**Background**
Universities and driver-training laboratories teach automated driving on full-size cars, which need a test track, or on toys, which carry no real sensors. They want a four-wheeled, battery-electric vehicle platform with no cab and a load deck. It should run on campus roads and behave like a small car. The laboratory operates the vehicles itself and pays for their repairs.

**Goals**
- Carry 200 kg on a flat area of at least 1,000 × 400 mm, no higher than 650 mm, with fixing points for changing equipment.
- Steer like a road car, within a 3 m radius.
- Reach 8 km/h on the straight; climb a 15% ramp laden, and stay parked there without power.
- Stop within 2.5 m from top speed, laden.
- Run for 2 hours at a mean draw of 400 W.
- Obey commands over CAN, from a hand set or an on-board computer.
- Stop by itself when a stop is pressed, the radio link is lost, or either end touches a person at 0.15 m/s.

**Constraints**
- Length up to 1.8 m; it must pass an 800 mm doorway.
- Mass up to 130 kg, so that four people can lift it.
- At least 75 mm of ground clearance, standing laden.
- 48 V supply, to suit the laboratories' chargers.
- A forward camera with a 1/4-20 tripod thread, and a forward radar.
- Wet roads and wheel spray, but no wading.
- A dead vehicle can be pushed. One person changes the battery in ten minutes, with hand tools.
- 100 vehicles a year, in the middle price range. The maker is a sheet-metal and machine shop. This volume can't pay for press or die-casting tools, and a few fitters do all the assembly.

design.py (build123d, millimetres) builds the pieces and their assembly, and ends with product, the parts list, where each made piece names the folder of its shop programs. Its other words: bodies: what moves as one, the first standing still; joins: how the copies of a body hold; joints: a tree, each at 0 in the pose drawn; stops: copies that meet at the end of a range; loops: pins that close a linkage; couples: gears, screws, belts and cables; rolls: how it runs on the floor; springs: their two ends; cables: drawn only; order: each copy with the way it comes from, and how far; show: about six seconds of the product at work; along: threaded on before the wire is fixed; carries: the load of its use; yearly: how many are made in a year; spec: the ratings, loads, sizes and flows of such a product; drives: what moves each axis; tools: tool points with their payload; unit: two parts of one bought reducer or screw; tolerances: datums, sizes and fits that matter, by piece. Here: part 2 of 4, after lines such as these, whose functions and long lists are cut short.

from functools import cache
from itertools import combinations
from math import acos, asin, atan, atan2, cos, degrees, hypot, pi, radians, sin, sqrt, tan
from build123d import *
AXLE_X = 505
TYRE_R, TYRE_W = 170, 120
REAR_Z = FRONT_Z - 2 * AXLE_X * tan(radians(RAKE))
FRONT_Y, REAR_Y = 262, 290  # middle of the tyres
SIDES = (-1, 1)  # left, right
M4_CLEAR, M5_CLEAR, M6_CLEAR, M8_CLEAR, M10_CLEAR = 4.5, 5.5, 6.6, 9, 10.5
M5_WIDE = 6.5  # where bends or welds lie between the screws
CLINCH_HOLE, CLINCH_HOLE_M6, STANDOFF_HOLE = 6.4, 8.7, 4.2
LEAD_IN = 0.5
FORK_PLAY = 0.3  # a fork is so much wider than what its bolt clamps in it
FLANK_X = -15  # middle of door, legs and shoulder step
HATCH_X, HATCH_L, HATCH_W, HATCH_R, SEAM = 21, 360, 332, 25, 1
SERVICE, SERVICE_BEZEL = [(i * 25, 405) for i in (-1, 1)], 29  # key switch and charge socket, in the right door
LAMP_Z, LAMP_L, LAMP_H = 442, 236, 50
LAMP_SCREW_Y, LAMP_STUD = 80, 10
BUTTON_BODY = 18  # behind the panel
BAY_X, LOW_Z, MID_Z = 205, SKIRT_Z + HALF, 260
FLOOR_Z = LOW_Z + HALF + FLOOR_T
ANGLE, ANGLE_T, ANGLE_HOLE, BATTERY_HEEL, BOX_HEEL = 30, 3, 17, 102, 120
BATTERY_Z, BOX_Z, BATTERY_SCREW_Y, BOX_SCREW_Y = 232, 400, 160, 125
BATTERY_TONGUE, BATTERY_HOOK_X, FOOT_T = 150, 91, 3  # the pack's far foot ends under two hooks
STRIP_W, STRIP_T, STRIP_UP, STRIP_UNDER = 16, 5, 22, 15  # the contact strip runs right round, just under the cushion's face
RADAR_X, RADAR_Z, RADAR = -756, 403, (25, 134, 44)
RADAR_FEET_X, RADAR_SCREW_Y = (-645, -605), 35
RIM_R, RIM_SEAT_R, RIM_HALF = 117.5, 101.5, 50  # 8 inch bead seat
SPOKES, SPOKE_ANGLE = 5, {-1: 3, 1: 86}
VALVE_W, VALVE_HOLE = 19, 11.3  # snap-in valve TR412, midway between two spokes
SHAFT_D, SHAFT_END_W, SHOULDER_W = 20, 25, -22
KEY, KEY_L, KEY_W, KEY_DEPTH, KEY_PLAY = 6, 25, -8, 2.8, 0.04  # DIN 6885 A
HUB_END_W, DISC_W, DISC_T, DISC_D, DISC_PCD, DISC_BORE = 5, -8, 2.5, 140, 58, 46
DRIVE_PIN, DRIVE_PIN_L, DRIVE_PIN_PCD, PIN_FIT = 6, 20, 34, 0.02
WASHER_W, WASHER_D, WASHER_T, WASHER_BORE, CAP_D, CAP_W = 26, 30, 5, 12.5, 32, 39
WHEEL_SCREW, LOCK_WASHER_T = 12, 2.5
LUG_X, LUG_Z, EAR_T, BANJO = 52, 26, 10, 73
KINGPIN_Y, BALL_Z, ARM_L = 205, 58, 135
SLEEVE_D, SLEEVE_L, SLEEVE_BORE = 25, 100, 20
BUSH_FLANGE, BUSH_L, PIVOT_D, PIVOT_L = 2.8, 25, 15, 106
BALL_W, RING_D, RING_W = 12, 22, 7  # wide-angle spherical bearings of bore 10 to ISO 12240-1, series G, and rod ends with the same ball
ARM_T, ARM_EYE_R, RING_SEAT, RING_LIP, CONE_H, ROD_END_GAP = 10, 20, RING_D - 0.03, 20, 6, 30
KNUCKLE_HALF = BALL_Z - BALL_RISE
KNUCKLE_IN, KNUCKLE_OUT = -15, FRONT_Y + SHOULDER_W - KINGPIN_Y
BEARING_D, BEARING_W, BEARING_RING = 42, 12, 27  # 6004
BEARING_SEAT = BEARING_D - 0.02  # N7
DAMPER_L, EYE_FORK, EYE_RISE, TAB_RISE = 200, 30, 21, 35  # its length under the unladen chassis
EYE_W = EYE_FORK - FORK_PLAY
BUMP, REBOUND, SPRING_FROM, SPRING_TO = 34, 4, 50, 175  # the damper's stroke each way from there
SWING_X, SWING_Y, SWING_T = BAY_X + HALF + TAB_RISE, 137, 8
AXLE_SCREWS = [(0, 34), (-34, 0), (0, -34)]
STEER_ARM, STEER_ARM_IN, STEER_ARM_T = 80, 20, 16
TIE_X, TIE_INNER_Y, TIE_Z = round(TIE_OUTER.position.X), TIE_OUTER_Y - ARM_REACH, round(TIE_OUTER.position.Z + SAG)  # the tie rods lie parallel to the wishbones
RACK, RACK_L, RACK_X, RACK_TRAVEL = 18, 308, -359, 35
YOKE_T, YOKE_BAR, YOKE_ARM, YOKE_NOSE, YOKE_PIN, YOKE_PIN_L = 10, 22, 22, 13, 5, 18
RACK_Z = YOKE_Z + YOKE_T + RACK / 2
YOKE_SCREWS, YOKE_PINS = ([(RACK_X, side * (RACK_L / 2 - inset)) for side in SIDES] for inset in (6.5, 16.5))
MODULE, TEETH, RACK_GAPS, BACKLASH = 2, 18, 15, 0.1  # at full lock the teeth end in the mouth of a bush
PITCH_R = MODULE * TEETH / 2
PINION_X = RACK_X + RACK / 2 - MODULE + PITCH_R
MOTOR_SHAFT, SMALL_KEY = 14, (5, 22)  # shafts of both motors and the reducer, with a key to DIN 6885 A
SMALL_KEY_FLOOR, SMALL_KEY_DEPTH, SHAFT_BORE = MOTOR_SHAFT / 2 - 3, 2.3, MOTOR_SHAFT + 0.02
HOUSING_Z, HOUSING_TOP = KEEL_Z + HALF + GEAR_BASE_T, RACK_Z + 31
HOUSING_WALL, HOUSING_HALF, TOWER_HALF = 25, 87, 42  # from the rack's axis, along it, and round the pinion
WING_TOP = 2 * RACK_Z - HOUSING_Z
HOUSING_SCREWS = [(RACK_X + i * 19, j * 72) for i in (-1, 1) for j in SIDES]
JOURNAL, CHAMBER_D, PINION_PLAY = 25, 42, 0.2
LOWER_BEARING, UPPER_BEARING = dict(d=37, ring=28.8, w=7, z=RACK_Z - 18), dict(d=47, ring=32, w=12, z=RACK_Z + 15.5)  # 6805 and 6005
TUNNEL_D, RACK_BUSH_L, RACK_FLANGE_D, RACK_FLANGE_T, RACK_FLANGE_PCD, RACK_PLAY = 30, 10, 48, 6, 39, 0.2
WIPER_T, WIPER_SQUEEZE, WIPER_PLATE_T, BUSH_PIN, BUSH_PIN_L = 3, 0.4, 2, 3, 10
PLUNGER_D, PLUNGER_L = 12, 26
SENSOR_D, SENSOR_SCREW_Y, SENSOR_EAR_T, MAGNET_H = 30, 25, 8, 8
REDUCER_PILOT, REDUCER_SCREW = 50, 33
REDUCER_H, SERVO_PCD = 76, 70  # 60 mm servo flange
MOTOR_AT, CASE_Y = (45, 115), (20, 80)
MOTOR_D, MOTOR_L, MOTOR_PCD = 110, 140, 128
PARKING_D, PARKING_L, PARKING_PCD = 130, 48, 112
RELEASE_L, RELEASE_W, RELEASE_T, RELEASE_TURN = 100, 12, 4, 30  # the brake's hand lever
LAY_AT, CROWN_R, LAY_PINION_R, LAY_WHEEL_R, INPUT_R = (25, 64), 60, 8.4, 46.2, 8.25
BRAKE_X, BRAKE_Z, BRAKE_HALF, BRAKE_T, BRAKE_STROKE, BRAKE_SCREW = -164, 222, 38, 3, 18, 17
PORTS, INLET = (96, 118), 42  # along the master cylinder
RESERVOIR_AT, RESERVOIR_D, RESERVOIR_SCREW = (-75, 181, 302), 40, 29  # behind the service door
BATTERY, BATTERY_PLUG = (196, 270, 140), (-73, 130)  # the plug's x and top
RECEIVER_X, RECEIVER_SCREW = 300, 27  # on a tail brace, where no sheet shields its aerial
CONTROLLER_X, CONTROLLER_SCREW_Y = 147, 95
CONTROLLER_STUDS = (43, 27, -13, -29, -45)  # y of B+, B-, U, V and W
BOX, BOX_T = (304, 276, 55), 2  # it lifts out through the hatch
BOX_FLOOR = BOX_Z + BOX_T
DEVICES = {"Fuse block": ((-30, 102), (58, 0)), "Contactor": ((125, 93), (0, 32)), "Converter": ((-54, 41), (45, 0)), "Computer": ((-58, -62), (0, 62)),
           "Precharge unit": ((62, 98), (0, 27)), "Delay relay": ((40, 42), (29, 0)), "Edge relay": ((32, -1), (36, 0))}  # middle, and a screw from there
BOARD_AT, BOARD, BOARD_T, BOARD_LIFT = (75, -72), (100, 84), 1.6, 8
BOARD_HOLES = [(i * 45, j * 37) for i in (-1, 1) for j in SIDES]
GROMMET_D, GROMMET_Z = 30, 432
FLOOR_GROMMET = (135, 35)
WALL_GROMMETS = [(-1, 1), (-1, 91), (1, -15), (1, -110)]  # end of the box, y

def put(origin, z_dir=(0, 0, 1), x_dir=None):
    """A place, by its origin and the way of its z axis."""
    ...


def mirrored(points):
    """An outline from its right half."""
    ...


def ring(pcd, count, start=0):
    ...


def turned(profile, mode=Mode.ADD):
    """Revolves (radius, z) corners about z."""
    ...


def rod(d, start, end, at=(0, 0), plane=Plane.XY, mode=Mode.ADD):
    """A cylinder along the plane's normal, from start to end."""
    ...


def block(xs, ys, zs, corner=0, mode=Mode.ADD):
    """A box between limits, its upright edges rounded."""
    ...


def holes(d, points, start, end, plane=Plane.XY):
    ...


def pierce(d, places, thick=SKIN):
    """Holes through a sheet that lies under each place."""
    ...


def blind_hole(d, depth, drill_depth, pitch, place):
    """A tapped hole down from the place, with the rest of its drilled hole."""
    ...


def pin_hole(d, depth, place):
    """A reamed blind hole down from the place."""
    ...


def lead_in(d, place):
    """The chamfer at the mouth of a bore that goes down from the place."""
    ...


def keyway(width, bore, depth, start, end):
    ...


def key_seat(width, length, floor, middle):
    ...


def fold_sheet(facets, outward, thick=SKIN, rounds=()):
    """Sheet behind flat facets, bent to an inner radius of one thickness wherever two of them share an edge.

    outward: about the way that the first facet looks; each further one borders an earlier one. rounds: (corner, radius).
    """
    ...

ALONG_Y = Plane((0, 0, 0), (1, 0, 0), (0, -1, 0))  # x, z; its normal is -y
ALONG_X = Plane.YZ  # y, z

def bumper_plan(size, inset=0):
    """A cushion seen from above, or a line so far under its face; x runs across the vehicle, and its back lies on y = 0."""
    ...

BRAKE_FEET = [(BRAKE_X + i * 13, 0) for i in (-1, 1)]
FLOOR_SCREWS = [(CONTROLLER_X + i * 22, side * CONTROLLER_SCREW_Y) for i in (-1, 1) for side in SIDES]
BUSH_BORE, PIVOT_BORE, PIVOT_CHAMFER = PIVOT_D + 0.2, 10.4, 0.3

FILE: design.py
BUSH_PROFILE = [(SLEEVE_D / 2 - 0.5, 0), (SLEEVE_D / 2 - 0.5, BUSH_FLANGE), (SLEEVE_BORE / 2 + 0.04, BUSH_FLANGE), (SLEEVE_BORE / 2 + 0.04, BUSH_L - 1.5), (SLEEVE_BORE / 2 - 0.5, BUSH_L)]


def make_pivot_bush():
    with BuildPart() as bush:
        turned([(BUSH_BORE / 2, 0), *BUSH_PROFILE, (BUSH_BORE / 2, BUSH_L)])
    return bush.part


def make_pivot_tube():
    """The steel tube that the pivot bolt clamps and the bushes turn on."""
    with BuildPart() as pivot:
        rod(PIVOT_D, -PIVOT_L / 2, PIVOT_L / 2)
        chamfer(pivot.edges().filter_by(GeomType.CIRCLE), PIVOT_CHAMFER)
        rod(PIVOT_BORE, -PIVOT_L / 2, PIVOT_L / 2, mode=Mode.SUBTRACT)
    return pivot.part


CONE_PROFILE, CONE_BORE = [(8, 0), (8, 1.5), (6.6, CONE_H)], 10.2


def make_cone_spacer():
    with BuildPart() as spacer:
        turned([(CONE_BORE / 2, 0), *CONE_PROFILE, (CONE_BORE / 2, CONE_H)])
    return spacer.part


KNUCKLE_WAIST, KNUCKLE_ARM_ROOT, KNUCKLE_ARM_NECK, STEER_ARM_FACE = 24, 34, 52, 10 - STEER_ARM_IN
KNUCKLE_BODY = [(-13, KNUCKLE_HALF), (-30, KNUCKLE_WAIST), (-30, -KNUCKLE_WAIST), (-13, -KNUCKLE_HALF), (13, -KNUCKLE_HALF), (30, -KNUCKLE_WAIST), (30, KNUCKLE_WAIST), (13, KNUCKLE_HALF)]
KNUCKLE_BACK, KNUCKLE_BORE, STEER_ARM_END = -STEER_ARM_IN - 10, 36, STEER_ARM + 12
BALL_THREAD = (18, 20.5)  # tapped, drilled
EAR_HOLES = [(-LUG_X, k * LUG_Z) for k in (-1, 1)]


@cache
def knuckle_outlines():
    """Seen along the axle: the body with its steering arm, and both with the caliper's ears."""
    arm = [(30, -STEER_ARM_T / 2 - 4), (STEER_ARM - 20, -STEER_ARM_T / 2), (STEER_ARM_END, -STEER_ARM_T / 2)]
    ears = [(-13 - 17 * (KNUCKLE_HALF - LUG_Z - 9) / (KNUCKLE_HALF - KNUCKLE_WAIST), LUG_Z + 9), (-LUG_X - 9, LUG_Z + 9)]
    outlines = []
    for corners in ([*KNUCKLE_BODY[:6], *mirrored(arm), *KNUCKLE_BODY[6:]],
                    [KNUCKLE_BODY[0], *mirrored(ears), *KNUCKLE_BODY[3:6], *mirrored(arm), *KNUCKLE_BODY[6:]]):
        with BuildSketch(mode=Mode.PRIVATE) as outline:
            Polygon(*corners, align=None)
            inside = [v for v in outline.vertices() if abs(v.X - 30) < 0.1 and abs(v.Y) < 15 or -25 < v.X < -15]
            fillet(inside, 10.5)
            if corners[1][0] > -25:
                fillet([v for v in outline.vertices() if v.X < -LUG_X], 8)
        outlines.append(outline.sketch)
    return outlines


def make_knuckle():
    """Right side: z is the kingpin and y the axle. Turned over, it serves on the left."""
    with_arm, whole = knuckle_outlines()
    with BuildPart() as knuckle:
        extrude(ALONG_Y.offset(-KNUCKLE_OUT) * whole, EAR_T)
        extrude(ALONG_Y.offset(EAR_T - KNUCKLE_OUT) * with_arm, KNUCKLE_OUT - EAR_T - KNUCKLE_BACK)
        block((-40, KNUCKLE_ARM_ROOT), (KNUCKLE_BACK, KNUCKLE_IN), (-KNUCKLE_HALF, KNUCKLE_HALF), mode=Mode.SUBTRACT)
        block((KNUCKLE_ARM_NECK, STEER_ARM_END), (STEER_ARM_FACE, KNUCKLE_OUT), (-KNUCKLE_HALF, KNUCKLE_HALF), mode=Mode.SUBTRACT)
        rod(KNUCKLE_BORE, -KNUCKLE_OUT, -KNUCKLE_IN, plane=ALONG_Y, mode=Mode.SUBTRACT)
        for face, k in ((KNUCKLE_OUT, 1), (KNUCKLE_IN, -1)):
            mouth = put((0, face, 0), (0, k, 0))
            rod(BEARING_SEAT, -BEARING_W, 0, plane=Plane(mouth), mode=Mode.SUBTRACT)
            lead_in(BEARING_SEAT, mouth)
        holes(M6_CLEAR, EAR_HOLES, -KNUCKLE_OUT, EAR_T - KNUCKLE_OUT, ALONG_Y)
        holes(10, [(STEER_ARM, -STEER_ARM_IN)], -STEER_ARM_T / 2, STEER_ARM_T / 2)
        for k in (-1, 1):
            blind_hole(10, *BALL_THREAD, 1.5, put((0, 0, k * KNUCKLE_HALF), (0, 0, k)))
    return knuckle.part


def make_swing_plate():
    """A trailing arm, from its pivot; the axle drops into the slot at its end."""
    axle = (AXLE_X - SWING_X, REAR_Z - LOW_Z)
    with BuildPart() as plate:
        with BuildSketch() as outline:
            ends, slope = [((0, 0), 22), (axle, 46)], atan2(axle[1], axle[0])
            spread = acos((ends[0][1] - ends[1][1]) / hypot(*axle))
            touch = [[(x + r * cos(slope + k * spread), y + r * sin(slope + k * spread)) for (x, y), r in ends] for k in (1, -1)]
            Polygon(*touch[0], *reversed(touch[1]), align=None)
            for middle, radius in ends:
                with Locations(middle):
                    Circle(radius)
            with Locations((axle[0] + 30, axle[1])):
                SlotCenterToCenter(60, 41, mode=Mode.SUBTRACT)
            with Locations((80, 80 * tan(slope))):
                SlotOverall(90, 24, rotation=degrees(slope), mode=Mode.SUBTRACT)
            Circle(SLEEVE_D / 2 + 0.15, mode=Mode.SUBTRACT)
        extrude(amount=SWING_T / 2, both=True)
        holes(8, [(axle[0] + x, axle[1] + z) for x, z in AXLE_SCREWS], -SWING_T / 2, SWING_T / 2)
    return plate.part


# ---------------------------------------------------------------- wheel ends
STUB_HEAD_W = KINGPIN_Y + KNUCKLE_IN - FRONT_Y
STUB_PROFILE = [(BEARING_RING / 2, STUB_HEAD_W - 5), (BEARING_RING / 2, STUB_HEAD_W), (SHAFT_D / 2, STUB_HEAD_W), (SHAFT_D / 2, SHAFT_END_W - 1), (SHAFT_D / 2 - 1, SHAFT_END_W)]
SHAFT_THREAD = (19.5, 22.5)  # tapped, drilled
KEY_FLOOR = SHAFT_D / 2 - 3.5


def make_stub_axle():
    with BuildPart() as axle:
        turned([(0, STUB_HEAD_W - 5), *STUB_PROFILE, (0, SHAFT_END_W)])
        blind_hole(WHEEL_SCREW, *SHAFT_THREAD, 1.75, Pos(0, 0, SHAFT_END_W))
        key_seat(KEY, KEY_L, KEY_FLOOR, KEY_W)
    return axle.part


SPACER_D, SPACER_BORE, SPACER_L = 25, SHAFT_D + 0.5, KNUCKLE_OUT - KNUCKLE_IN - 2 * BEARING_W


def make_bearing_spacer():
    with BuildPart() as spacer:
        rod(SPACER_D, 0, SPACER_L)
        rod(SPACER_BORE, 0, SPACER_L, mode=Mode.SUBTRACT)
    return spacer.part


HUB_BORE, HUB_R, DISC_SCREWS, DRIVE_PINS = SHAFT_D + 0.03, 36, ring(DISC_PCD, 4, 45), ring(DRIVE_PIN_PCD, 3, 60)
HUB_PROFILE = [(BEARING_RING / 2, SHOULDER_W), (BEARING_RING / 2, SHOULDER_W + 4), (HUB_R, SHOULDER_W + 4), (HUB_R, DISC_W), (DISC_BORE / 2, DISC_W), (DISC_BORE / 2, HUB_END_W - 0.5), (DISC_BORE / 2 - 0.5, HUB_END_W)]


def make_hub():
    """Keyed to its shaft; three pins pass the torque of drive and brake to the rim."""
    with BuildPart() as hub:
        turned([(HUB_BORE / 2, SHOULDER_W + 0.5), (HUB_BORE / 2 + 0.5, SHOULDER_W), *HUB_PROFILE, (HUB_BORE / 2, HUB_END_W)])
        keyway(KEY, SHAFT_D, KEY_DEPTH, SHOULDER_W, HUB_END_W)
        holes(6, DISC_SCREWS, SHOULDER_W, DISC_W)
        for x, y in DRIVE_PINS:
            pin_hole(DRIVE_PIN - PIN_FIT, DRIVE_PIN_L / 2, Pos(x, y, HUB_END_W))
    return hub.part


def make_wheel_washer():
    """Clamps wheel, hub and bearings against the head of the axle."""
    with BuildPart() as washer:
        turned([(WASHER_BORE / 2, 0), (WASHER_D / 2, 0), (WASHER_D / 2, WASHER_T - LEAD_IN), (WASHER_D / 2 - LEAD_IN, WASHER_T), (WASHER_BORE / 2, WASHER_T)])
    return washer.part


def disc_blank(stock):
    """The disc with so much left on each face."""
    with BuildPart() as disc:
        with BuildSketch(Plane.XY.offset(-stock)):
            Circle(DISC_D / 2)
            Circle(DISC_BORE / 2 + 0.15, mode=Mode.SUBTRACT)
            with Locations(*DISC_SCREWS):
                Circle(M6_CLEAR / 2, mode=Mode.SUBTRACT)
            with Locations(*ring(86, 8, 22.5)):
                Circle(6, mode=Mode.SUBTRACT)
            with Locations(*ring(112, 12), *ring(126, 12, 15)):
                Circle(2.5, mode=Mode.SUBTRACT)
        extrude(amount=DISC_T + 2 * stock)
    return disc.part


def make_brake_disc():
    return disc_blank(0)


# ---------------------------------------------------------------- steering
TIE_L, TIE_HEX = ARM_L - 2 * ROD_END_GAP, 16
TIE_THREAD = (24, 29)  # tapped, drilled


def make_tie_rod():
    """The toe is set by half turns of a rod end, and held by its jam nut."""
    with BuildPart() as tie:
        with BuildSketch():
            RegularPolygon(TIE_HEX / 2, 6, major_radius=False)
        extrude(amount=TIE_L / 2, both=True)
        for k in (-1, 1):
            blind_hole(10, *TIE_THREAD, 1.5, put((0, 0, k * TIE_L / 2), (0, 0, k)))
    return tie.part


RACK_THREAD = (11.5, 13.5)  # tapped, drilled


def make_rack():
    """Along y, its teeth toward +x."""
    flank, tip, root = tan(radians(20)), RACK / 2, RACK / 2 - 2.25 * MODULE
    gap = (pi * MODULE / 2 + BACKLASH) / 2
    with BuildPart() as rack:
        Box(RACK, RACK_L, RACK)
        with BuildSketch():
            with GridLocations(0, pi * MODULE, 1, RACK_GAPS):
                Polygon(*mirrored([(root, gap - 1.25 * MODULE * flank), (tip, gap + MODULE * flank)]), align=None)
        extrude(amount=RACK / 2, both=True, mode=Mode.SUBTRACT)
        for x, y in YOKE_SCREWS:
            blind_hole(6, *RACK_THREAD, 1, put((x - RACK_X, y, -RACK / 2), (0, 0, -1)))
        for x, y in YOKE_PINS:
            pin_hole(YOKE_PIN + PIN_FIT, YOKE_PIN_L / 2 + 1, put((x - RACK_X, y, -RACK / 2), (0, 0, -1)))
    return rack.part


PINION_SEATS = LOWER_BEARING["z"] + LOWER_BEARING["w"] - RACK_Z, UPPER_BEARING["z"] - PINION_PLAY - RACK_Z  # its shoulders, from the middle of the teeth
PINION_FOOT, PINION_HEAD = LOWER_BEARING["z"] + 0.5 - RACK_Z, UPPER_BEARING["z"] + UPPER_BEARING["w"] - 1 - RACK_Z
PINION_LOWER = [(JOURNAL / 2 - LEAD_IN, PINION_FOOT), (JOURNAL / 2, PINION_FOOT + LEAD_IN), (JOURNAL / 2, PINION_SEATS[0]), (14, PINION_SEATS[0]), (14, -RACK / 2)]
PINION_UPPER = [(15, RACK / 2), (15, PINION_SEATS[1]), (JOURNAL / 2, PINION_SEATS[1]), (JOURNAL / 2, PINION_HEAD - LEAD_IN), (JOURNAL / 2 - LEAD_IN, PINION_HEAD)]


def make_pinion():
    """Shut in between two ball bearings of its own, which take the tooth force; the reducer's keyed shaft only turns it."""
    base, tip, root = PITCH_R * cos(radians(20)), PITCH_R + MODULE, PITCH_R - 1.25 * MODULE
    involute = lambda r: tan(acos(base / r)) - acos(base / r)
    half_angle = lambda r: (pi * MODULE / 2 - BACKLASH) / (2 * PITCH_R) + involute(PITCH_R) - involute(max(r, base))
    flank = [(r * cos(half_angle(r)), r * sin(half_angle(r))) for r in (root - 0.5, base, base + 0.3, base + 0.8, base + 1.5, base + 2.3, tip)]
    with BuildPart() as pinion:
        with BuildSketch(mode=Mode.PRIVATE) as tooth:
            with BuildLine():
                lower = [(x, -y) for x, y in flank]
                Polyline(flank[1], flank[0], lower[0], lower[1])
                Spline(*lower[1:])
                ThreePointArc(lower[-1], (tip, 0), flank[-1])
                Spline(*flank[1:])
            make_face()
        with BuildSketch():
            Circle(root)
            with PolarLocations(0, TEETH):
                add(tooth.sketch)
        extrude(amount=RACK / 2, both=True)
        turned([(0, PINION_FOOT), *PINION_LOWER, *PINION_UPPER, (0, PINION_HEAD)])
        rod(SHAFT_BORE, PINION_FOOT, PINION_HEAD, mode=Mode.SUBTRACT)
        lead_in(SHAFT_BORE, Pos(0, 0, PINION_HEAD))
        keyway(SMALL_KEY[0], MOTOR_SHAFT, SMALL_KEY_DEPTH, PINION_FOOT, PINION_HEAD)
    return pinion.part


RACK_ENDS = [put((RACK_X, side * HOUSING_HALF, RACK_Z), (0, side, 0)) for side in SIDES]
RACK_BUSH_SCREWS, RACK_BUSH_PIN = ring(RACK_FLANGE_PCD, 2), ring(RACK_FLANGE_PCD, 1, 45)[0]
SPIGOT_R, WIPER_SEAT = TUNNEL_D / 2 - 0.02, RACK_FLANGE_T - WIPER_T + WIPER_SQUEEZE
RACK_BUSH_PROFILE = [(SPIGOT_R - LEAD_IN, -RACK_BUSH_L), (SPIGOT_R, LEAD_IN - RACK_BUSH_L), (SPIGOT_R, 0), (RACK_FLANGE_D / 2, 0), (RACK_FLANGE_D / 2, RACK_FLANGE_T)]
RACK_BUSH_MOUTH = [(RACK / 2 + 4, -RACK_BUSH_L), (RACK / 2, 4 - RACK_BUSH_L)]  # leads the rack's corners in


def make_rack_bush():
    """Its flange bears on the housing's end at z = 0. It is set square to the pinion with the rack in it, and then dowelled."""
    with BuildPart() as bush:
        turned([*reversed(RACK_BUSH_MOUTH), *RACK_BUSH_PROFILE, (TUNNEL_D / 2, RACK_FLANGE_T), (TUNNEL_D / 2, WIPER_SEAT), (RACK / 2, WIPER_SEAT)])
        with BuildSketch():
            Rectangle(RACK + RACK_PLAY, RACK + RACK_PLAY)
        extrude(amount=RACK_BUSH_L, both=True, mode=Mode.SUBTRACT)
        holes(M4_CLEAR, RACK_BUSH_SCREWS, 0, RACK_FLANGE_T)
        holes(BUSH_PIN + PIN_FIT, [RACK_BUSH_PIN], 0, RACK_FLANGE_T)
    return bush.part


def make_wiper():
    """Oiled felt, tight on the rack, which keeps the grease in and the road's grit out."""
    with BuildPart() as wiper:
        with BuildSketch():
            Circle(TUNNEL_D / 2)
            Rectangle(RACK - WIPER_SQUEEZE, RACK - WIPER_SQUEEZE, mode=Mode.SUBTRACT)
        extrude(amount=WIPER_T)
    return wiper.part


def make_wiper_plate():
    """Presses the wiper into its bush; the yoke meets it just beyond full lock."""
    with BuildPart() as plate:
        with BuildSketch():
            Circle(RACK_FLANGE_D / 2)
            RectangleRounded(RACK + 2, RACK + 2, 1, mode=Mode.SUBTRACT)
        extrude(amount=WIPER_PLATE_T)
        holes(M4_CLEAR, RACK_BUSH_SCREWS, 0, WIPER_PLATE_T)
    return plate.part


def make_yoke():
    """Reaches from both ends of the rack round the front of its housing, and carries the inner ends of the tie rods."""
    rear, inner, outer = RACK_X - HOUSING_WALL - 3, RACK_L / 2 - YOKE_ARM, RACK_L / 2
    front, end, tip = rear - YOKE_BAR, RACK_X + RACK / 2, TIE_X - YOKE_NOSE
    nose = [(front, TIE_INNER_Y + YOKE_NOSE), (tip, TIE_INNER_Y + YOKE_NOSE), (tip, TIE_INNER_Y - YOKE_NOSE), (front, TIE_INNER_Y - YOKE_NOSE - 12)]
    with BuildPart() as yoke:
        with BuildSketch() as outline:
            Polygon(*mirrored([(rear, inner), (end, inner), (end, outer), (rear, outer), (front, inner), *nose]), align=None)
            fillet(outline.vertices(), 3)
        extrude(amount=YOKE_T)
        holes(10, [(TIE_X, side * TIE_INNER_Y) for side in SIDES], 0, YOKE_T)
        holes(M6_CLEAR, YOKE_SCREWS, 0, YOKE_T)
        holes(YOKE_PIN - PIN_FIT, YOKE_PINS, 0, YOKE_T)
    return yoke.part


REDUCER_SCREWS = [(PINION_X + i * REDUCER_SCREW, j * REDUCER_SCREW) for i in (-1, 1) for j in SIDES]
SENSOR_SCREWS = [(PINION_X, side * SENSOR_SCREW_Y) for side in SIDES]
HOUSING_THREADS = {4: (9.5, 11), 5: (11, 13), 6: (13.5, 15.5)}  # tapped, drilled
BUSH_PIN_DEPTH = BUSH_PIN_L - RACK_FLANGE_T + 1
PINION_BORES = [(LOWER_BEARING["d"] - 0.02, LOWER_BEARING["z"]), (CHAMBER_D, LOWER_BEARING["z"] + LOWER_BEARING["w"]),
                (UPPER_BEARING["d"] - 0.02, UPPER_BEARING["z"]), (REDUCER_PILOT, UPPER_BEARING["z"] + UPPER_BEARING["w"])]  # diameter and floor; the bearing seats are N7


@cache
def housing_outline():
    """In plan: a wing along the rack to each side of the pinion's tower."""
    front, wing, rear = RACK_X - HOUSING_WALL, RACK_X + HOUSING_WALL, PINION_X + TOWER_HALF
    with BuildSketch(mode=Mode.PRIVATE) as outline:
        Polygon(*mirrored([(front, HOUSING_HALF), (wing, HOUSING_HALF), (wing, TOWER_HALF), (rear, TOWER_HALF)]), align=None)
        fillet([v for v in outline.vertices() if abs(v.X - wing) < 1 and abs(v.Y) < HOUSING_HALF - 1], 12)
    return outline.sketch


def make_steering_housing():
    """Packed with grease, and shut by the wipers, the reducer and the angle sensor."""
    with BuildPart() as housing:
        extrude(Pos(0, 0, HOUSING_Z) * housing_outline(), HOUSING_TOP - HOUSING_Z, dir=(0, 0, 1))
        for side in SIDES:
            block((RACK_X - HOUSING_WALL, PINION_X + TOWER_HALF), sorted((side * TOWER_HALF, side * HOUSING_HALF)), (WING_TOP, HOUSING_TOP), mode=Mode.SUBTRACT)
        for d, floor in [(SENSOR_D, HOUSING_Z), *PINION_BORES]:
            holes(d, [(PINION_X, 0)], floor, HOUSING_TOP)
        for (d, _), (_, mouth) in zip(PINION_BORES, [*PINION_BORES[1:], (0, HOUSING_TOP)]):
            if d != CHAMBER_D:
                lead_in(d, Pos(PINION_X, 0, mouth))
        holes(TUNNEL_D, [(RACK_X, RACK_Z)], -HOUSING_HALF, HOUSING_HALF, ALONG_Y)
        holes(PLUNGER_D, [(0, RACK_Z)], RACK_X - HOUSING_WALL, RACK_X, ALONG_X)
        for end in RACK_ENDS:
            lead_in(TUNNEL_D, end)
            pin_hole(BUSH_PIN - PIN_FIT, BUSH_PIN_DEPTH, end * Pos(*RACK_BUSH_PIN))
            for point in RACK_BUSH_SCREWS:
                blind_hole(4, *HOUSING_THREADS[4], 0.7, end * Pos(*point))
        for x, y in REDUCER_SCREWS:
            blind_hole(5, *HOUSING_THREADS[5], 0.8, Pos(x, y, HOUSING_TOP))
        for d, pitch, points in ((6, 1, HOUSING_SCREWS), (4, 0.7, SENSOR_SCREWS)):
            for x, y in points:
                blind_hole(d, *HOUSING_THREADS[d], pitch, put((x, y, HOUSING_Z), (0, 0, -1)))
    return housing.part


# ---------------------------------------------------------------- brake bracket and electrical box
def make_brake_bracket():
    top = BRAKE_Z + 26
    with BuildPart() as bracket:
        xs = (BRAKE_X - 25, BRAKE_X + 25)
        fold_sheet([mirrored([(x, BRAKE_HALF, FLOOR_Z) for x in xs]),
                    *[[(xs[0], side * BRAKE_HALF, FLOOR_Z), (xs[1], side * BRAKE_HALF, FLOOR_Z), (xs[1], side * BRAKE_HALF, top), (xs[0], side * BRAKE_HALF, top)] for side in SIDES]],
                   (0, 0, -1), BRAKE_T)
        holes(CLINCH_HOLE, BRAKE_FEET, FLOOR_Z, FLOOR_Z + BRAKE_T)
        holes(18, [(BRAKE_X, BRAKE_Z)], -BRAKE_HALF, BRAKE_HALF, ALONG_Y)
        holes(M5_CLEAR, [(BRAKE_X + i * BRAKE_SCREW, BRAKE_Z) for i in (-1, 1)], -BRAKE_HALF, BRAKE_HALF, ALONG_Y)
    return bracket.part


BATTERY_SCREWS = [(FLANK_X + i * (BATTERY_HEEL - ANGLE_HOLE), -BATTERY_SCREW_Y) for i in (-1, 1)]
BOX_SCREWS = [(FLANK_X + i * (BOX_HEEL - ANGLE_HOLE), side * BOX_SCREW_Y) for i in (-1, 1) for side in SIDES]
DEVICE_SCREWS = [(x + k * dx, y + k * dy) for (x, y), (dx, dy) in DEVICES.values() for k in (-1, 1)]
BOARD_SCREWS = [(BOARD_AT[0] + x, BOARD_AT[1] + y) for x, y in BOARD_HOLES]
BOX_WAYS = [put((HATCH_X + end * BOX[0] / 2, y, GROMMET_Z), (end, 0, 0)) for end, y in WALL_GROMMETS]


def make_electrical_box():
    (front, rear), y, top, relief = (HATCH_X + end * BOX[0] / 2 for end in (-1, 1)), BOX[1] / 2, BOX_Z + BOX[2], 5
    with BuildPart() as box:
        half = [(front, y - relief), (front + relief, y - relief), (front + relief, y), (rear - relief, y), (rear - relief, y - relief), (rear, y - relief)]
        walls = [mirrored([(x, y - relief)]) for x in (front, rear)] + [[(front + relief, side * y), (rear - relief, side * y)] for side in SIDES]
        fold_sheet([[(*p, BOX_Z) for p in mirrored(half)], *[[(*a, BOX_Z), (*b, BOX_Z), (*b, top), (*a, top)] for a, b in walls]], (0, 0, -1), BOX_T)
        holes(M5_WIDE, BOX_SCREWS, BOX_Z, BOX_FLOOR)
        holes(CLINCH_HOLE, DEVICE_SCREWS, BOX_Z, BOX_FLOOR)
        holes(STANDOFF_HOLE, BOARD_SCREWS, BOX_Z, BOX_FLOOR)
        holes(GROMMET_D, [FLOOR_GROMMET], BOX_Z, BOX_FLOOR)
        pierce(GROMMET_D, BOX_WAYS, BOX_T)
    return box.part


def make_control_board():
    with BuildPart() as board:
        block((-BOARD[0] / 2, BOARD[0] / 2), (-BOARD[1] / 2, BOARD[1] / 2), (0, BOARD_T))
        holes(3.2, BOARD_HOLES, 0, BOARD_T)
    return board.part


# ---------------------------------------------------------------- bought: wheels
def make_tyre():
    seat, half, bead = RIM_SEAT_R, TYRE_W / 2, RIM_HALF - 4
    outside = [(RIM_R, bead), (RIM_R + 5, half - 6), (137, half), (154, half - 7), (165, half - 24), (TYRE_R, 0)]
    inside = [(seat, bead - 9), (RIM_R + 2, bead - 7), (137, half - 7), (157, half - 26), (TYRE_R - 10, 0)]
    with BuildPart() as tyre:
        with BuildSketch(Plane.XZ):
            with BuildLine():
                Spline(*outside[1:], *[(r, -w) for r, w in reversed(outside[1:-1])])
                Spline(*inside[1:], *[(r, -w) for r, w in reversed(inside[1:-1])])
                for k in (-1, 1):
                    Polyline(*[(r, k * w) for r, w in (outside[1], outside[0], (seat, bead), inside[0], inside[1])])
            make_face()
            with Locations(*[(TYRE_R, k * 9) for k in (-1, 1)]):
                Rectangle(8, 4, mode=Mode.SUBTRACT)
        revolve(axis=Axis.Z)
        with BuildPart(mode=Mode.PRIVATE) as groove:  # one slanted groove of the tread
            with BuildSketch(Plane((0, 0, 0), (1, 0, 0), (0, 0.85, -0.53))):
                Polygon((166, -16), (162, -38), (152, -58), (158, -68), (180, -68), (180, -16), align=None)
            extrude(amount=2, both=True)
        grooves = [groove.part, mirror(groove.part, Plane.XY, mode=Mode.PRIVATE).rotate(Axis.Z, 6)]
        add([g.rotate(Axis.Z, 12 * k) for g in grooves for k in range(30)], mode=Mode.SUBTRACT)
    return tyre.part


VALVE = Rot(0, 0, -180 / SPOKES) * put((RIM_SEAT_R, 0, VALVE_W), (-1, 0, 0))


def make_rim():
    seat, bead = RIM_SEAT_R, RIM_HALF - 4
    with BuildPart() as rim:
        turned([(RIM_R, RIM_HALF - 1), (RIM_R, bead), (seat, bead), (seat, -bead), (RIM_R, -bead), (RIM_R, -RIM_HALF), (seat - 3, -RIM_HALF), (seat - 5, -bead),
                (seat - 5, 24), (seat - 1, 38), (RIM_R - 8, RIM_HALF - 2), (RIM_R - 5, RIM_HALF + 1), (RIM_R - 2, RIM_HALF + 1)])
        turned([(0, HUB_END_W), (23, HUB_END_W), (24, 42), (20, 47), (0, 47)])
        with BuildPart(mode=Mode.PRIVATE) as spoke:
            for r, half, back, face in ((10, 11, 22, 46), (60, 14, 24, 49), (seat - 1, 19, 26, 45)):
                with BuildSketch(ALONG_X.offset(sqrt(r * r - half * half) if r > 90 else r)):
                    Polygon((-half, back), (half, back), (half, face - 8), (half * 0.5, face), (0, face - 2), (-half * 0.5, face), (-half, face - 8), align=None)
            loft(ruled=True)
        with PolarLocations(0, SPOKES):
            add(spoke.part)
        rod(HUB_BORE, HUB_END_W, WASHER_W, mode=Mode.SUBTRACT)
        rod(CAP_D, WASHER_W, RIM_HALF + 1, mode=Mode.SUBTRACT)
        rod(CAP_D + 1, CAP_W - 0.5, CAP_W + 2, mode=Mode.SUBTRACT)
        holes(DRIVE_PIN + 0.1, DRIVE_PINS, HUB_END_W, HUB_END_W + DRIVE_PIN_L / 2 + 2)
        rod(VALVE_HOLE, 0, 7, plane=Plane(VALVE), mode=Mode.SUBTRACT)
    return rim.part


def make_tyre_valve():
    with BuildPart() as valve:
        turned([(0, -3), (7.5, -3), (7.5, 0), (VALVE_HOLE / 2, 0), (VALVE_HOLE / 2, 7), (4, 11), (4, 14), (4.7, 14), (4.7, 21), (3.7, 22), (0, 22)])
    return valve.part


def make_wheel_cap():
    with BuildPart() as cap:
        r = CAP_D / 2
        turned([(r - 0.3, CAP_W), (r + 0.4, CAP_W + 1.5), (r, CAP_W + 2), (r, 47), (r - 4, 49), (0, 49.5), (0, 47.5), (r - 1.2, 46), (r - 1.2, CAP_W)])
    return cap.part


def make_caliper():
    """In the wheel's frame, astride the disc at +x."""
    with BuildPart() as caliper:
        block((50, 86), (-21, 21), (SHOULDER_W, 12), 9)
        block((LUG_X - 7, LUG_X + 12), (-LUG_Z - 7, LUG_Z + 7), (SHOULDER_W, DISC_W - 2), 6)
        rod(28, 12, 16, (65, 0))
        rod(12, SHOULDER_W - 12, SHOULDER_W, (BANJO, 0))
        rod(DISC_D + 4, DISC_W - 0.3, DISC_W + DISC_T + 0.3, mode=Mode.SUBTRACT)
        holes(6, [(LUG_X, k * LUG_Z) for k in (-1, 1)], SHOULDER_W, DISC_W - 2)
    return caliper.part


# ---------------------------------------------------------------- bought: rod ends, dampers, bearings
BALL_D, EYE_D, SHANK_L = 18, 28, 48


def make_rod_end():
    """The ball's bore lies along z, the shank along +x."""
    with BuildPart() as housing:
        rod(EYE_D, -RING_W / 2, RING_W / 2)
        rod(RING_W, 12, 16, plane=ALONG_X)
        rod(10, 16, SHANK_L, plane=ALONG_X)
        Sphere(BALL_D / 2 + 0.03, mode=Mode.SUBTRACT)
    return housing.part


def make_joint_ring():
    with BuildPart() as outer:
        rod(RING_D, -RING_W / 2, RING_W / 2)
        Sphere(BALL_D / 2 + 0.03, mode=Mode.SUBTRACT)
    return outer.part


def make_ball():
    with BuildPart() as ball:
        Sphere(BALL_D / 2)
        rod(BALL_D + 2, -BALL_W / 2, BALL_W / 2, mode=Mode.INTERSECT)
        rod(10.1, -BALL_W, BALL_W, mode=Mode.SUBTRACT)
    return ball.part


PISTON_Z, PISTON_H = 92, 10
EYE_SLEEVE_D, EYE_PLAY = 14, 0.25


def damper_eye(z):
    rod(26, -9, 9, (0, z), ALONG_X)
    rod(18, EYE_PLAY - EYE_W / 2, EYE_W / 2 - EYE_PLAY, (0, z), ALONG_X)
    rod(EYE_SLEEVE_D + 0.1, -EYE_W / 2, EYE_W / 2, (0, z), ALONG_X, Mode.SUBTRACT)


def make_damper_body():
    """The lower eye lies on x, the rod points up z."""
    low, high = PISTON_Z - BUMP, PISTON_Z + PISTON_H + REBOUND
    with BuildPart() as body:
        turned([(0, 9), (8, 9), (8, 22), (15, 30), (15, SPRING_FROM - 8), (24, SPRING_FROM - 8), (24, SPRING_FROM), (15, SPRING_FROM), (15, high + 10), (5.05, high + 10),
                (5.05, high), (12.05, high), (12.05, low), (0, low)])
        damper_eye(0)
    return body.part


def make_damper_rod():
    with BuildPart() as piston_rod:
        turned([(0, PISTON_Z), (12, PISTON_Z), (12, PISTON_Z + PISTON_H), (5, PISTON_Z + PISTON_H), (5, SPRING_TO - 22), (11, SPRING_TO - 22), (15, SPRING_TO), (24, SPRING_TO),
                (24, SPRING_TO + 3), (8, SPRING_TO + 7), (8, DAMPER_L - 9), (0, DAMPER_L - 9)])
        damper_eye(DAMPER_L)
    return piston_rod.part


SPRING_D, SPRING_WIRE = 47, 7


def make_spring():
    with BuildPart() as spring:
        rod(SPRING_D, 0, SPRING_TO - SPRING_FROM)
        rod(SPRING_D - 2 * SPRING_WIRE, 0, SPRING_TO - SPRING_FROM, mode=Mode.SUBTRACT)
    return spring.part


def bush(outer, inner, length):
    with BuildPart() as piece:
        rod(outer, 0, length)
        rod(inner, 0, length, mode=Mode.SUBTRACT)
    return piece.part


def make_key(width, length):
    """Its sole lies on x = 0, its length along z."""
    with BuildPart() as key:
        with BuildSketch(ALONG_X):
            SlotOverall(length, width, rotation=90)
        extrude(amount=width)
    return key.part


CASE_MIDDLE = (MOTOR_AT[0] / 2, MOTOR_AT[1] / 2)
UP_Y = Plane((0, 0, 0), (0, 0, 1), (0, 1, 0))  # z, x; its normal is +y
MOTOR_SCREWS = [(MOTOR_AT[0] + x, MOTOR_AT[1] + z) for x, z in ring(MOTOR_PCD, 4, 40)]
PARKING_SCREWS = [(MOTOR_AT[0] + x, MOTOR_AT[1] + z) for x, z in ring(PARKING_PCD, 3, 70)]
MOTOR_KEY = Pos(SMALL_KEY_FLOOR, CASE_Y[0] + 15, 0) * Rot(90, 0, 0)
AXLE_END_Y, ARM_FACE_Y = REAR_Y + SHOULDER_W, SWING_Y + SWING_T / 2
AXLE_FLANGE_Y = ARM_FACE_Y + FORK_PLAY / 2


def shaft(d, start, end, at=(0, 0), mode=Mode.ADD):
    """A cylinder along y, at (x, z)."""
    rod(d, start, end, at[::-1], UP_Y, mode)


def make_transaxle_case():
    near, far = CASE_Y
    with BuildPart() as case:
        with BuildSketch(UP_Y.offset(near)):
            SlotCenterPoint(CASE_MIDDLE[::-1], MOTOR_AT[::-1], 116)
            Circle(CROWN_R + 6)
            with Locations(*[p[::-1] for p in MOTOR_SCREWS + PARKING_SCREWS]):
                Circle(8)
        extrude(amount=far - near)
        shaft(88, -32, near)
        shaft(40, 2 - AXLE_END_Y, AXLE_END_Y - 2)
        for side in SIDES:
            shaft(88, side * AXLE_FLANGE_Y, side * (AXLE_FLANGE_Y + 8))
            shaft(54, side * (AXLE_END_Y - 32), side * (AXLE_END_Y - 2))
            with BuildSketch(UP_Y.offset(side * AXLE_END_Y)):
                with Locations((0, (LUG_X + 9 + 20) / 2)):
                    RectangleRounded(2 * LUG_Z + 18, LUG_X + 9 - 20, 8)
            extrude(amount=-side * EAR_T)
            for k in (-1, 1):
                shaft(M6_CLEAR, side * (AXLE_END_Y - EAR_T), side * AXLE_END_Y, (LUG_X, k * LUG_Z), Mode.SUBTRACT)
            for at in AXLE_SCREWS:
                shaft(M8_CLEAR, side * AXLE_FLANGE_Y, side * (AXLE_FLANGE_Y + 8), at, Mode.SUBTRACT)
        with BuildSketch(UP_Y.offset(near + 10)):
            SlotCenterPoint(CASE_MIDDLE[::-1], MOTOR_AT[::-1], 102)
            Circle(CROWN_R + 1)
        extrude(amount=far - near - 20, mode=Mode.SUBTRACT)
        shaft(76, -24.2, near + 10, mode=Mode.SUBTRACT)
        shaft(25.1, -AXLE_END_Y, AXLE_END_Y, mode=Mode.SUBTRACT)
        shaft(15.1, near + 3, far - 3, LAY_AT, Mode.SUBTRACT)
        shaft(22.1, near, far, MOTOR_AT, Mode.SUBTRACT)
        shaft(60, near, near + 4, MOTOR_AT, Mode.SUBTRACT)
        for at in MOTOR_SCREWS:
            shaft(6, near, near + 16, at, Mode.SUBTRACT)
        for at in PARKING_SCREWS:
            shaft(6, far - 16, far, at, Mode.SUBTRACT)
    return case.part

def make_half_shaft():
    """In the wheel's frame, with its side gear at the inner end."""
    inner = 2 - REAR_Y
    with BuildPart() as half_shaft:
        turned([(0, inner), (16, inner), (24, inner + 8), (24, inner + 12), (12.5, inner + 12), (12.5, SHOULDER_W), (SHAFT_D / 2, SHOULDER_W), *STUB_PROFILE[-2:], (0, SHAFT_END_W)])
        blind_hole(WHEEL_SCREW, *SHAFT_THREAD, 1.75, Pos(0, 0, SHAFT_END_W))
        key_seat(KEY, KEY_L, KEY_FLOOR, KEY_W)
    return half_shaft.part


def make_differential():
    with BuildPart() as carrier:
        shaft(70, -24, CASE_Y[0] + 12)
        shaft(2 * CROWN_R, CASE_Y[0] + 12, CASE_Y[0] + 30)
        shaft(49, -14.1, 14.1, mode=Mode.SUBTRACT)
        shaft(25.1, -24, CASE_Y[0] + 30, mode=Mode.SUBTRACT)
    return carrier.part


def make_layshaft():
    near, far = CASE_Y
    with BuildPart() as layshaft:
        shaft(15, near + 3.1, far - 3.1)
        shaft(2 * LAY_PINION_R, near + 11, near + 33)
        shaft(2 * LAY_WHEEL_R, near + 33, far - 13)
    return layshaft.part


def make_input_pinion():
    near, far = CASE_Y
    with BuildPart() as pinion:
        shaft(22, near + 4, near + 32)
        shaft(2 * INPUT_R, near + 32, far - 12)
        shaft(22, far - 12, far)
        for start, end in ((near + 10.1, near + 14), (far - 12, far - 10.1)):  # shoulders at its bearings
            shaft(28, start, end)
        block((-6, 6), (far, far + 22), (-6, 6))  # square for the brake disc
        shaft(SHAFT_BORE, near + 4, near + 28, mode=Mode.SUBTRACT)
        block((0, MOTOR_SHAFT / 2 + SMALL_KEY_DEPTH), (near + 4, near + 28), (-SMALL_KEY[0] / 2, SMALL_KEY[0] / 2), mode=Mode.SUBTRACT)
    return pinion.part


def make_motor_stator():
    """Along y; the flange bears on y = CASE_Y[0]."""
    face, back = CASE_Y[0], CASE_Y[0] - MOTOR_L
    with BuildPart() as motor:
        with BuildSketch(UP_Y.offset(back + 22)):
            Circle(MOTOR_D / 2 - 6)
            with PolarLocations(MOTOR_D / 2 - 4, 24):
                Rectangle(8, 4)  # cooling ribs
        extrude(amount=MOTOR_L - 32)
        shaft(MOTOR_D - 6, back, back + 22)
        with BuildSketch(UP_Y.offset(face)):
            Circle(MOTOR_D / 2 + 3)
            with Locations(*[(z - MOTOR_AT[1], x - MOTOR_AT[0]) for x, z in MOTOR_SCREWS]):
                Circle(8)
                Circle(M6_CLEAR / 2, mode=Mode.SUBTRACT)
        extrude(amount=-10)
        shaft(59.95, face, face + 3)
        block((-22, 22), (-50, -8), (MOTOR_D / 2 - 8, MOTOR_D / 2 + 16), 4)  # terminal box
        shaft(61, back + 26, face - 14, mode=Mode.SUBTRACT)
        shaft(15.05, back + 8, face + 3, mode=Mode.SUBTRACT)
    return motor.part


def make_motor_rotor():
    face, back = CASE_Y[0], CASE_Y[0] - MOTOR_L
    with BuildPart() as rotor:
        shaft(60, back + 26.1, face - 14.1)
        shaft(15, back + 9, face + 3)
        shaft(MOTOR_SHAFT, face + 3, face + 27)
        add(MOTOR_KEY * make_key(*SMALL_KEY), mode=Mode.SUBTRACT)
    return rotor.part


def make_parking_brake():
    face, back, peg, reach = CASE_Y[1], CASE_Y[1] + PARKING_L, 6, 40
    beside = degrees(asin((RELEASE_W + peg) / 2 / reach))
    with BuildPart() as brake:
        shaft(PARKING_D, face, face + PARKING_L)
        for x, z in PARKING_SCREWS:
            for d, start in ((M6_CLEAR, face), (11, face + 10)):
                shaft(d, start, face + PARKING_L, (x - MOTOR_AT[0], z - MOTOR_AT[1]), Mode.SUBTRACT)
        shaft(96, face + 6, face + 16, mode=Mode.SUBTRACT)
        shaft(26, face, face + 26, mode=Mode.SUBTRACT)
        shaft(RELEASE_W + 0.1, back - 6, back, mode=Mode.SUBTRACT)
        shaft(18.1, back - 10.2, back - 6, mode=Mode.SUBTRACT)
        for turn in (-beside, RELEASE_TURN + beside):  # the lever's stops
            shaft(peg, back, back + RELEASE_T, (reach * sin(radians(turn)), reach * cos(radians(turn))))
    return brake.part


def make_release_lever():
    """Pulled toward the tail, its cam lifts the brake's armature and rests in a detent, and the vehicle can be pushed."""
    back = CASE_Y[1] + PARKING_L
    with BuildPart() as lever:
        shaft(18, back - 10.1, back - 6.1)
        shaft(RELEASE_W, back - 6.1, back + 0.1)
        shaft(44, back + 0.1, back + RELEASE_T)
        block((-RELEASE_W / 2, RELEASE_W / 2), (back + 0.1, back + RELEASE_T), (0, RELEASE_L))
        shaft(22, back - 14, back + RELEASE_T + 2, (0, RELEASE_L))
    return lever.part


def make_parking_disc():
    face = CASE_Y[1]
    with BuildPart() as disc:
        shaft(95, face + 6.2, face + 15.8)
        shaft(24, face + 2, face + 20)
        block((-6.02, 6.02), (face, face + 26), (-6.02, 6.02), mode=Mode.SUBTRACT)
    return disc.part


# ---------------------------------------------------------------- bought: steering servo and reducer, from the housing's top
SERVO_SCREWS = ring(SERVO_PCD, 4, 45)
OUTPUT_SHOULDER, OUTPUT_L, OUTPUT_KEY_Z, SERVO_KEY_Z = -4, 30, -21, -15


def make_reducer_case():
    with BuildPart() as case:
        block((-40, 40), (-40, 40), (0, 7), 6)
        rod(REDUCER_PILOT - 0.03, -3, 0)
        rod(60, 7, REDUCER_H - 16)
        block((-30, 30), (-30, 30), (REDUCER_H - 16, REDUCER_H), 4)
        holes(M5_CLEAR, [(x - PINION_X, y) for x, y in REDUCER_SCREWS], 0, 7)
        holes(5, SERVO_SCREWS, REDUCER_H - 13, REDUCER_H)
        turned([(0, -3), (8.53, -3), (8.53, 20), (22, 20), (22, 44), (11.03, 44), (11.03, REDUCER_H - 4), (25, REDUCER_H - 4), (25, REDUCER_H), (0, REDUCER_H)], Mode.SUBTRACT)
    return case.part


def make_reducer_output():
    end = OUTPUT_SHOULDER - OUTPUT_L
    with BuildPart() as output:
        turned([(0, end), (MOTOR_SHAFT / 2, end), (MOTOR_SHAFT / 2, OUTPUT_SHOULDER), (8.5, OUTPUT_SHOULDER), (8.5, 20.1), (21, 20.1), (21, 36), (0, 36)])
        key_seat(*SMALL_KEY, SMALL_KEY_FLOOR, OUTPUT_KEY_Z)
    return output.part


def make_reducer_sun():
    with BuildPart() as sun:
        turned([(0, 36.2), (14, 36.2), (14, 43.9), (11, 43.9), (11, REDUCER_H - 4), (0, REDUCER_H - 4)])
        rod(SHAFT_BORE, REDUCER_H - 28, REDUCER_H, mode=Mode.SUBTRACT)
        keyway(SMALL_KEY[0], MOTOR_SHAFT, SMALL_KEY_DEPTH, REDUCER_H - 28, REDUCER_H)
    return sun.part


SERVO_L = 118


def make_servo_case():
    with BuildPart() as case:
        block((-30, 30), (-30, 30), (0, SERVO_L), 4)
        holes(16, [(1.1 * x, 1.1 * y) for x, y in SERVO_SCREWS], 7, SERVO_L)
        holes(M5_CLEAR, SERVO_SCREWS, 0, 7)
        rod(49.97, -3, 0)
        block((30, 42), (-18, 18), (SERVO_L - 32, SERVO_L - 6), 2)  # plugs of the built-in driver
        rod(31, 14, 64, mode=Mode.SUBTRACT)
        rod(14.05, -3, 80, mode=Mode.SUBTRACT)
    return case.part


def make_servo_rotor():
    with BuildPart() as rotor:
        rod(MOTOR_SHAFT, -27, 79)
        rod(30, 14.1, 63.9)
        key_seat(*SMALL_KEY, SMALL_KEY_FLOOR, SERVO_KEY_Z)
    return rotor.part


def make_angle_sensor():
    """Reads the magnet in the pinion's foot; its flange bears on z = 0."""
    with BuildPart() as sensor:
        with BuildSketch():
            Circle(SENSOR_D / 2 + 3)
            SlotCenterToCenter(2 * SENSOR_SCREW_Y, 9, rotation=90)
        extrude(amount=-SENSOR_EAR_T)
        rod(SENSOR_D, -SENSOR_EAR_T - 8, -SENSOR_EAR_T)
        rod(SENSOR_D - 0.1, 0, 2)
        holes(M4_CLEAR, [(0, side * SENSOR_SCREW_Y) for side in SIDES], -SENSOR_EAR_T, 0)
    return sensor.part


def make_magnet():
    with BuildPart() as magnet:
        rod(MOTOR_SHAFT, 0, MAGNET_H)
    return magnet.part


def make_plunger():
    """Its sprung pad, at z = 0, presses the rack into mesh; it is screwed on as the teeth wear."""
    with BuildPart() as plunger:
        rod(6, 0, 1)
        rod(PLUNGER_D, 1, 1 + PLUNGER_L)
        hexagon(4, PLUNGER_L - 3, 1 + PLUNGER_L, Mode.SUBTRACT)
    return plunger.part


# ---------------------------------------------------------------- bought: brake actuator and master cylinder, along z from the bracket's wall
BRAKE_SCREWS, BRAKE_FLANGE, PORT_FACE = [(i * BRAKE_SCREW, 0) for i in (-1, 1)], 7, 14


def make_actuator_case():
    with BuildPart() as case:
        block((-24, 24), (-16, 16), (0, BRAKE_FLANGE), 6)
        rod(24, BRAKE_FLANGE, 30)
        block((-12, 12), (-20, 20), (30, 100), 5)
        block((-12, 12), (-20, 40), (100, 125), 5)
        rod(42, 40, 125, (0, 48))  # motor
        holes(M5_CLEAR, BRAKE_SCREWS, 0, BRAKE_FLANGE)
        rod(12.1, 0, 40, mode=Mode.SUBTRACT)
        rod(18.1, 40, 50 + BRAKE_STROKE, mode=Mode.SUBTRACT)
    return case.part


def make_actuator_rod():
    with BuildPart() as push_rod:
        rod(12, -BRAKE_HALF, 50 + BRAKE_STROKE)
        rod(18, 40 + BRAKE_STROKE, 50 + BRAKE_STROKE)
        rod(8, -BRAKE_HALF, 14 - BRAKE_HALF, mode=Mode.SUBTRACT)
    return push_rod.part


def make_master_cylinder():
    with BuildPart() as cylinder:
        block((-24, 24), (-16, 16), (0, BRAKE_FLANGE), 6)
        rod(23, BRAKE_FLANGE, 85)
        shaft(16, 0, 18, (0, INLET))
        shaft(8, 18, 28, (0, INLET))
        block((-PORT_FACE, PORT_FACE), (-11, 11), (85, PORTS[1] + 11), 2)
        for i in (-1, 1):
            holes(10, [(0, z) for z in PORTS], i * (PORT_FACE - 10), i * PORT_FACE, ALONG_X)  # four ports M10 x 1
        holes(M5_CLEAR, BRAKE_SCREWS, 0, BRAKE_FLANGE)
        rod(10.1, 0, 10, mode=Mode.SUBTRACT)
        rod(12.75, 10, 35 + BRAKE_STROKE, mode=Mode.SUBTRACT)
    return cylinder.part


def make_master_piston():
    with BuildPart() as piston:
        rod(8, -BRAKE_HALF - 12, -BRAKE_HALF)
        rod(10, -BRAKE_HALF, 10)
        rod(12.7, 10, 35)
    return piston.part


def make_reservoir():
    """Its ears bear on y = 0; the outlet points to -x."""
    axis = (0, RESERVOIR_D / 2 + 2)
    with BuildPart() as reservoir:
        rod(RESERVOIR_D, -24, 20, axis)
        rod(RESERVOIR_D - 6, 20, 32, axis)  # cap
        block((-RESERVOIR_SCREW - 7, RESERVOIR_SCREW + 7), (0, FOOT_T), (-7, 7))
        rod(8, -RESERVOIR_D / 2 - 8, 0, (axis[1], -18), ALONG_X)
        holes(M5_CLEAR, [(i * RESERVOIR_SCREW, 0) for i in (-1, 1)], -FOOT_T, 0, ALONG_Y)
    return reservoir.part


# ---------------------------------------------------------------- bought: electrics
def device(size, screws, corner=4, hole=M5_CLEAR):
    """A cased unit that stands on z = 0, with a foot out to its screws."""
    reach = [max(abs(p[k]) for p in screws) + 8 for k in (0, 1)]
    block((-size[0] / 2, size[0] / 2), (-size[1] / 2, size[1] / 2), (0, size[2]), corner)
    block((-reach[0], reach[0]), (-reach[1], reach[1]), (0, FOOT_T), 4)
    holes(hole, screws, 0, FOOT_T)


def ears(name):
    x, y = DEVICES[name][1]
    return [(x, y), (-x, -y)]


def make_battery():
    with BuildPart() as battery:
        block((-BATTERY[0] / 2, BATTERY[0] / 2), (-BATTERY[1] / 2, BATTERY[1] / 2), (0, BATTERY[2]), 8)
        block((-BATTERY_HOOK_X - 3, BATTERY_HOOK_X + 3), (-BATTERY_SCREW_Y - 8, BATTERY_TONGUE), (0, FOOT_T), 1)
        holes(M5_WIDE, [(x - FLANK_X, y) for x, y in BATTERY_SCREWS], 0, FOOT_T)
        block((BATTERY_PLUG[0] - 17, BATTERY_PLUG[0] + 17), (-BATTERY[1] / 2 - 18, -BATTERY[1] / 2), (BATTERY_PLUG[1] - 45, BATTERY_PLUG[1]), 2)  # keyed power plug, which isolates the vehicle
        for x in (-45, 45):  # handle
            block((x - 5, x + 5), (-BATTERY[1] / 2 - 30, -BATTERY[1] / 2), (85, 97))
        block((-50, 50), (-BATTERY[1] / 2 - 40, -BATTERY[1] / 2 - 30), (85, 97), 2)
    return battery.part


def make_traction_controller():
    with BuildPart() as controller:
        device((76, 165, 48), [(x - CONTROLLER_X, y) for x, y in FLOOR_SCREWS])
        for y in CONTROLLER_STUDS:
            rod(12, 48, 56, (-12, y))
        block((10, 30), (52, 78), (48, 58), 2)  # signal plug
    return controller.part


def make_fuse_block():
    with BuildPart() as fuses:
        device((96, 44, 38), ears("Fuse block"))
    return fuses.part


def make_contactor():
    with BuildPart() as contactor:
        device((44, 44, 52), ears("Contactor"), corner=21)
        for x in (-11, 11):
            rod(10, 52, 62, (x, 0))
    return contactor.part


def make_precharge_unit():
    with BuildPart() as precharge:
        device((36, 40, 22), ears("Precharge unit"))
    return precharge.part


def make_delay_relay():
    with BuildPart() as relay:
        device((44, 40, 26), ears("Delay relay"))
    return relay.part


def make_edge_relay():
    with BuildPart() as relay:
        device((56, 30, 24), ears("Edge relay"))
    return relay.part


def make_converter():
    with BuildPart() as converter:
        device((72, 60, 32), ears("Converter"))
        for k in range(-3, 4):
            block((-36, 36), (8 * k - 2, 8 * k + 2), (24, 32), mode=Mode.SUBTRACT)
    return converter.part


def make_computer():
    with BuildPart() as computer:
        device((100, 106, 48), ears("Computer"))
        for k in range(-5, 6):
            block((8 * k - 2, 8 * k + 2), (-53, 53), (38, 48), mode=Mode.SUBTRACT)
    return computer.part


def make_receiver():
    with BuildPart() as receiver:
        device((28, 40, 18), [(0, side * RECEIVER_SCREW) for side in SIDES])
        rod(7, 18, 75, (0, 10))  # aerial
    return receiver.part


def make_lamp():
    """Its back lies on z = 0; the lens carries a loop of light."""
    with BuildPart() as lamp:
        with BuildSketch():
            SlotOverall(LAMP_L, LAMP_H)
        extrude(amount=10)
        chamfer(lamp.edges().group_by(Axis.Z)[-1], 2)
        with BuildSketch(Plane.XY.offset(10)):
            SlotOverall(LAMP_L - 14, LAMP_H - 14)
            SlotOverall(LAMP_L - 38, LAMP_H - 38, mode=Mode.SUBTRACT)
        extrude(amount=3)
        for side in SIDES:
            rod(5, -LAMP_STUD, 0, (side * LAMP_SCREW_Y, 0))
    return lamp.part


def make_stop_button():
    with BuildPart() as button:
        block((-15, 15), (-16, 16), (0, 5), 3)
        rod(22, -BUTTON_BODY, 0)
        turned([(0, 5), (9, 5), (9, 14), (15, 16), (15, 21), (11, 24), (0, 25)])  # mushroom head
    return button.part


def panel_fitting():
    turned([(0, -30), (11, -30), (11, 0), (SERVICE_BEZEL / 2, 0), (SERVICE_BEZEL / 2, 4), (SERVICE_BEZEL / 2 - 2, 6), (0, 6)])


def make_key_switch():
    with BuildPart() as switch:
        panel_fitting()
        block((-1, 1), (-4, 4), (-10, 6), mode=Mode.SUBTRACT)
    return switch.part


def make_charge_socket():
    with BuildPart() as socket:
        panel_fitting()
        holes(3, ring(9, 3, 90), -8, 6)
    return socket.part


TRIPOD_D, TRIPOD_PITCH, TRIPOD_L = 6.35, 1.27, 19.05  # tripod thread 1/4-20 UNC


def make_camera():
    with BuildPart() as camera:
        block((-9, 17), (-29, 29), (0, 42), 5)
        chamfer(camera.edges().group_by(Axis.Z)[-1], 2)
        rod(24, -14, -9, (0, 21), ALONG_X)
        rod(20, -25, -14, (0, 21), ALONG_X)
        rod(15, -25, -23, (0, 21), ALONG_X, Mode.SUBTRACT)
        holes(TRIPOD_D, [(0, 0)], 0, 9)
    return camera.part


def make_radar():
    with BuildPart() as radar:
        block((-RADAR[1] / 2, RADAR[1] / 2), (-RADAR[2] / 2, RADAR[2] / 2), (0, RADAR[0]), 6)
        chamfer(radar.edges().group_by(Axis.Z)[-1], 3)
        holes(5, [(side * RADAR_SCREW_Y, 0) for side in SIDES], 0, 8)
    return radar.part


def make_contact_strip(size):
    """As it lies round the cores of a bumper."""
    with BuildPart() as strip:
        extrude(bumper_plan(size, STRIP_UNDER) - bumper_plan(size, STRIP_UNDER + STRIP_T), STRIP_W / 2, both=True)
        split(bisect_by=Plane((0, STRIP_T, 0), z_dir=(0, 1, 0)))
    return strip.part


def make_grommet(hole, wall):
    r = hole / 2
    with BuildPart() as grommet:
        turned([(r - 3, -wall - 2), (r, -wall - 2), (r + 1.5, -wall - 0.5), (r + 1.5, -wall), (r, -wall), (r, 0), (r + 2, 0), (r + 2, 2), (r - 3, 2)])
    return grommet.part


# ---------------------------------------------------------------- bought: fasteners
def hexagon(across, start, end, mode=Mode.ADD):
    with BuildSketch(Plane.XY.offset(start)) as section:
        RegularPolygon(across / 2, 6, major_radius=False)
    extrude(section.sketch, end - start, mode=mode)


def button_screw(d, length):
    head, height, key = {3: (5.7, 1.65, 2), 4: (7.6, 2.2, 2.5), 5: (9.5, 2.75, 3), 6: (10.5, 3.3, 4)}[d]
    with BuildPart() as screw:
        turned([(0, -length), (d / 2, -length), (d / 2, 0), (head / 2, 0), (head / 2, 0.15 * height), (0.43 * head, 0.5 * height), (0.24 * head, height), (0, height)])
        hexagon(key, 0.35 * height, height, Mode.SUBTRACT)
    return screw.part
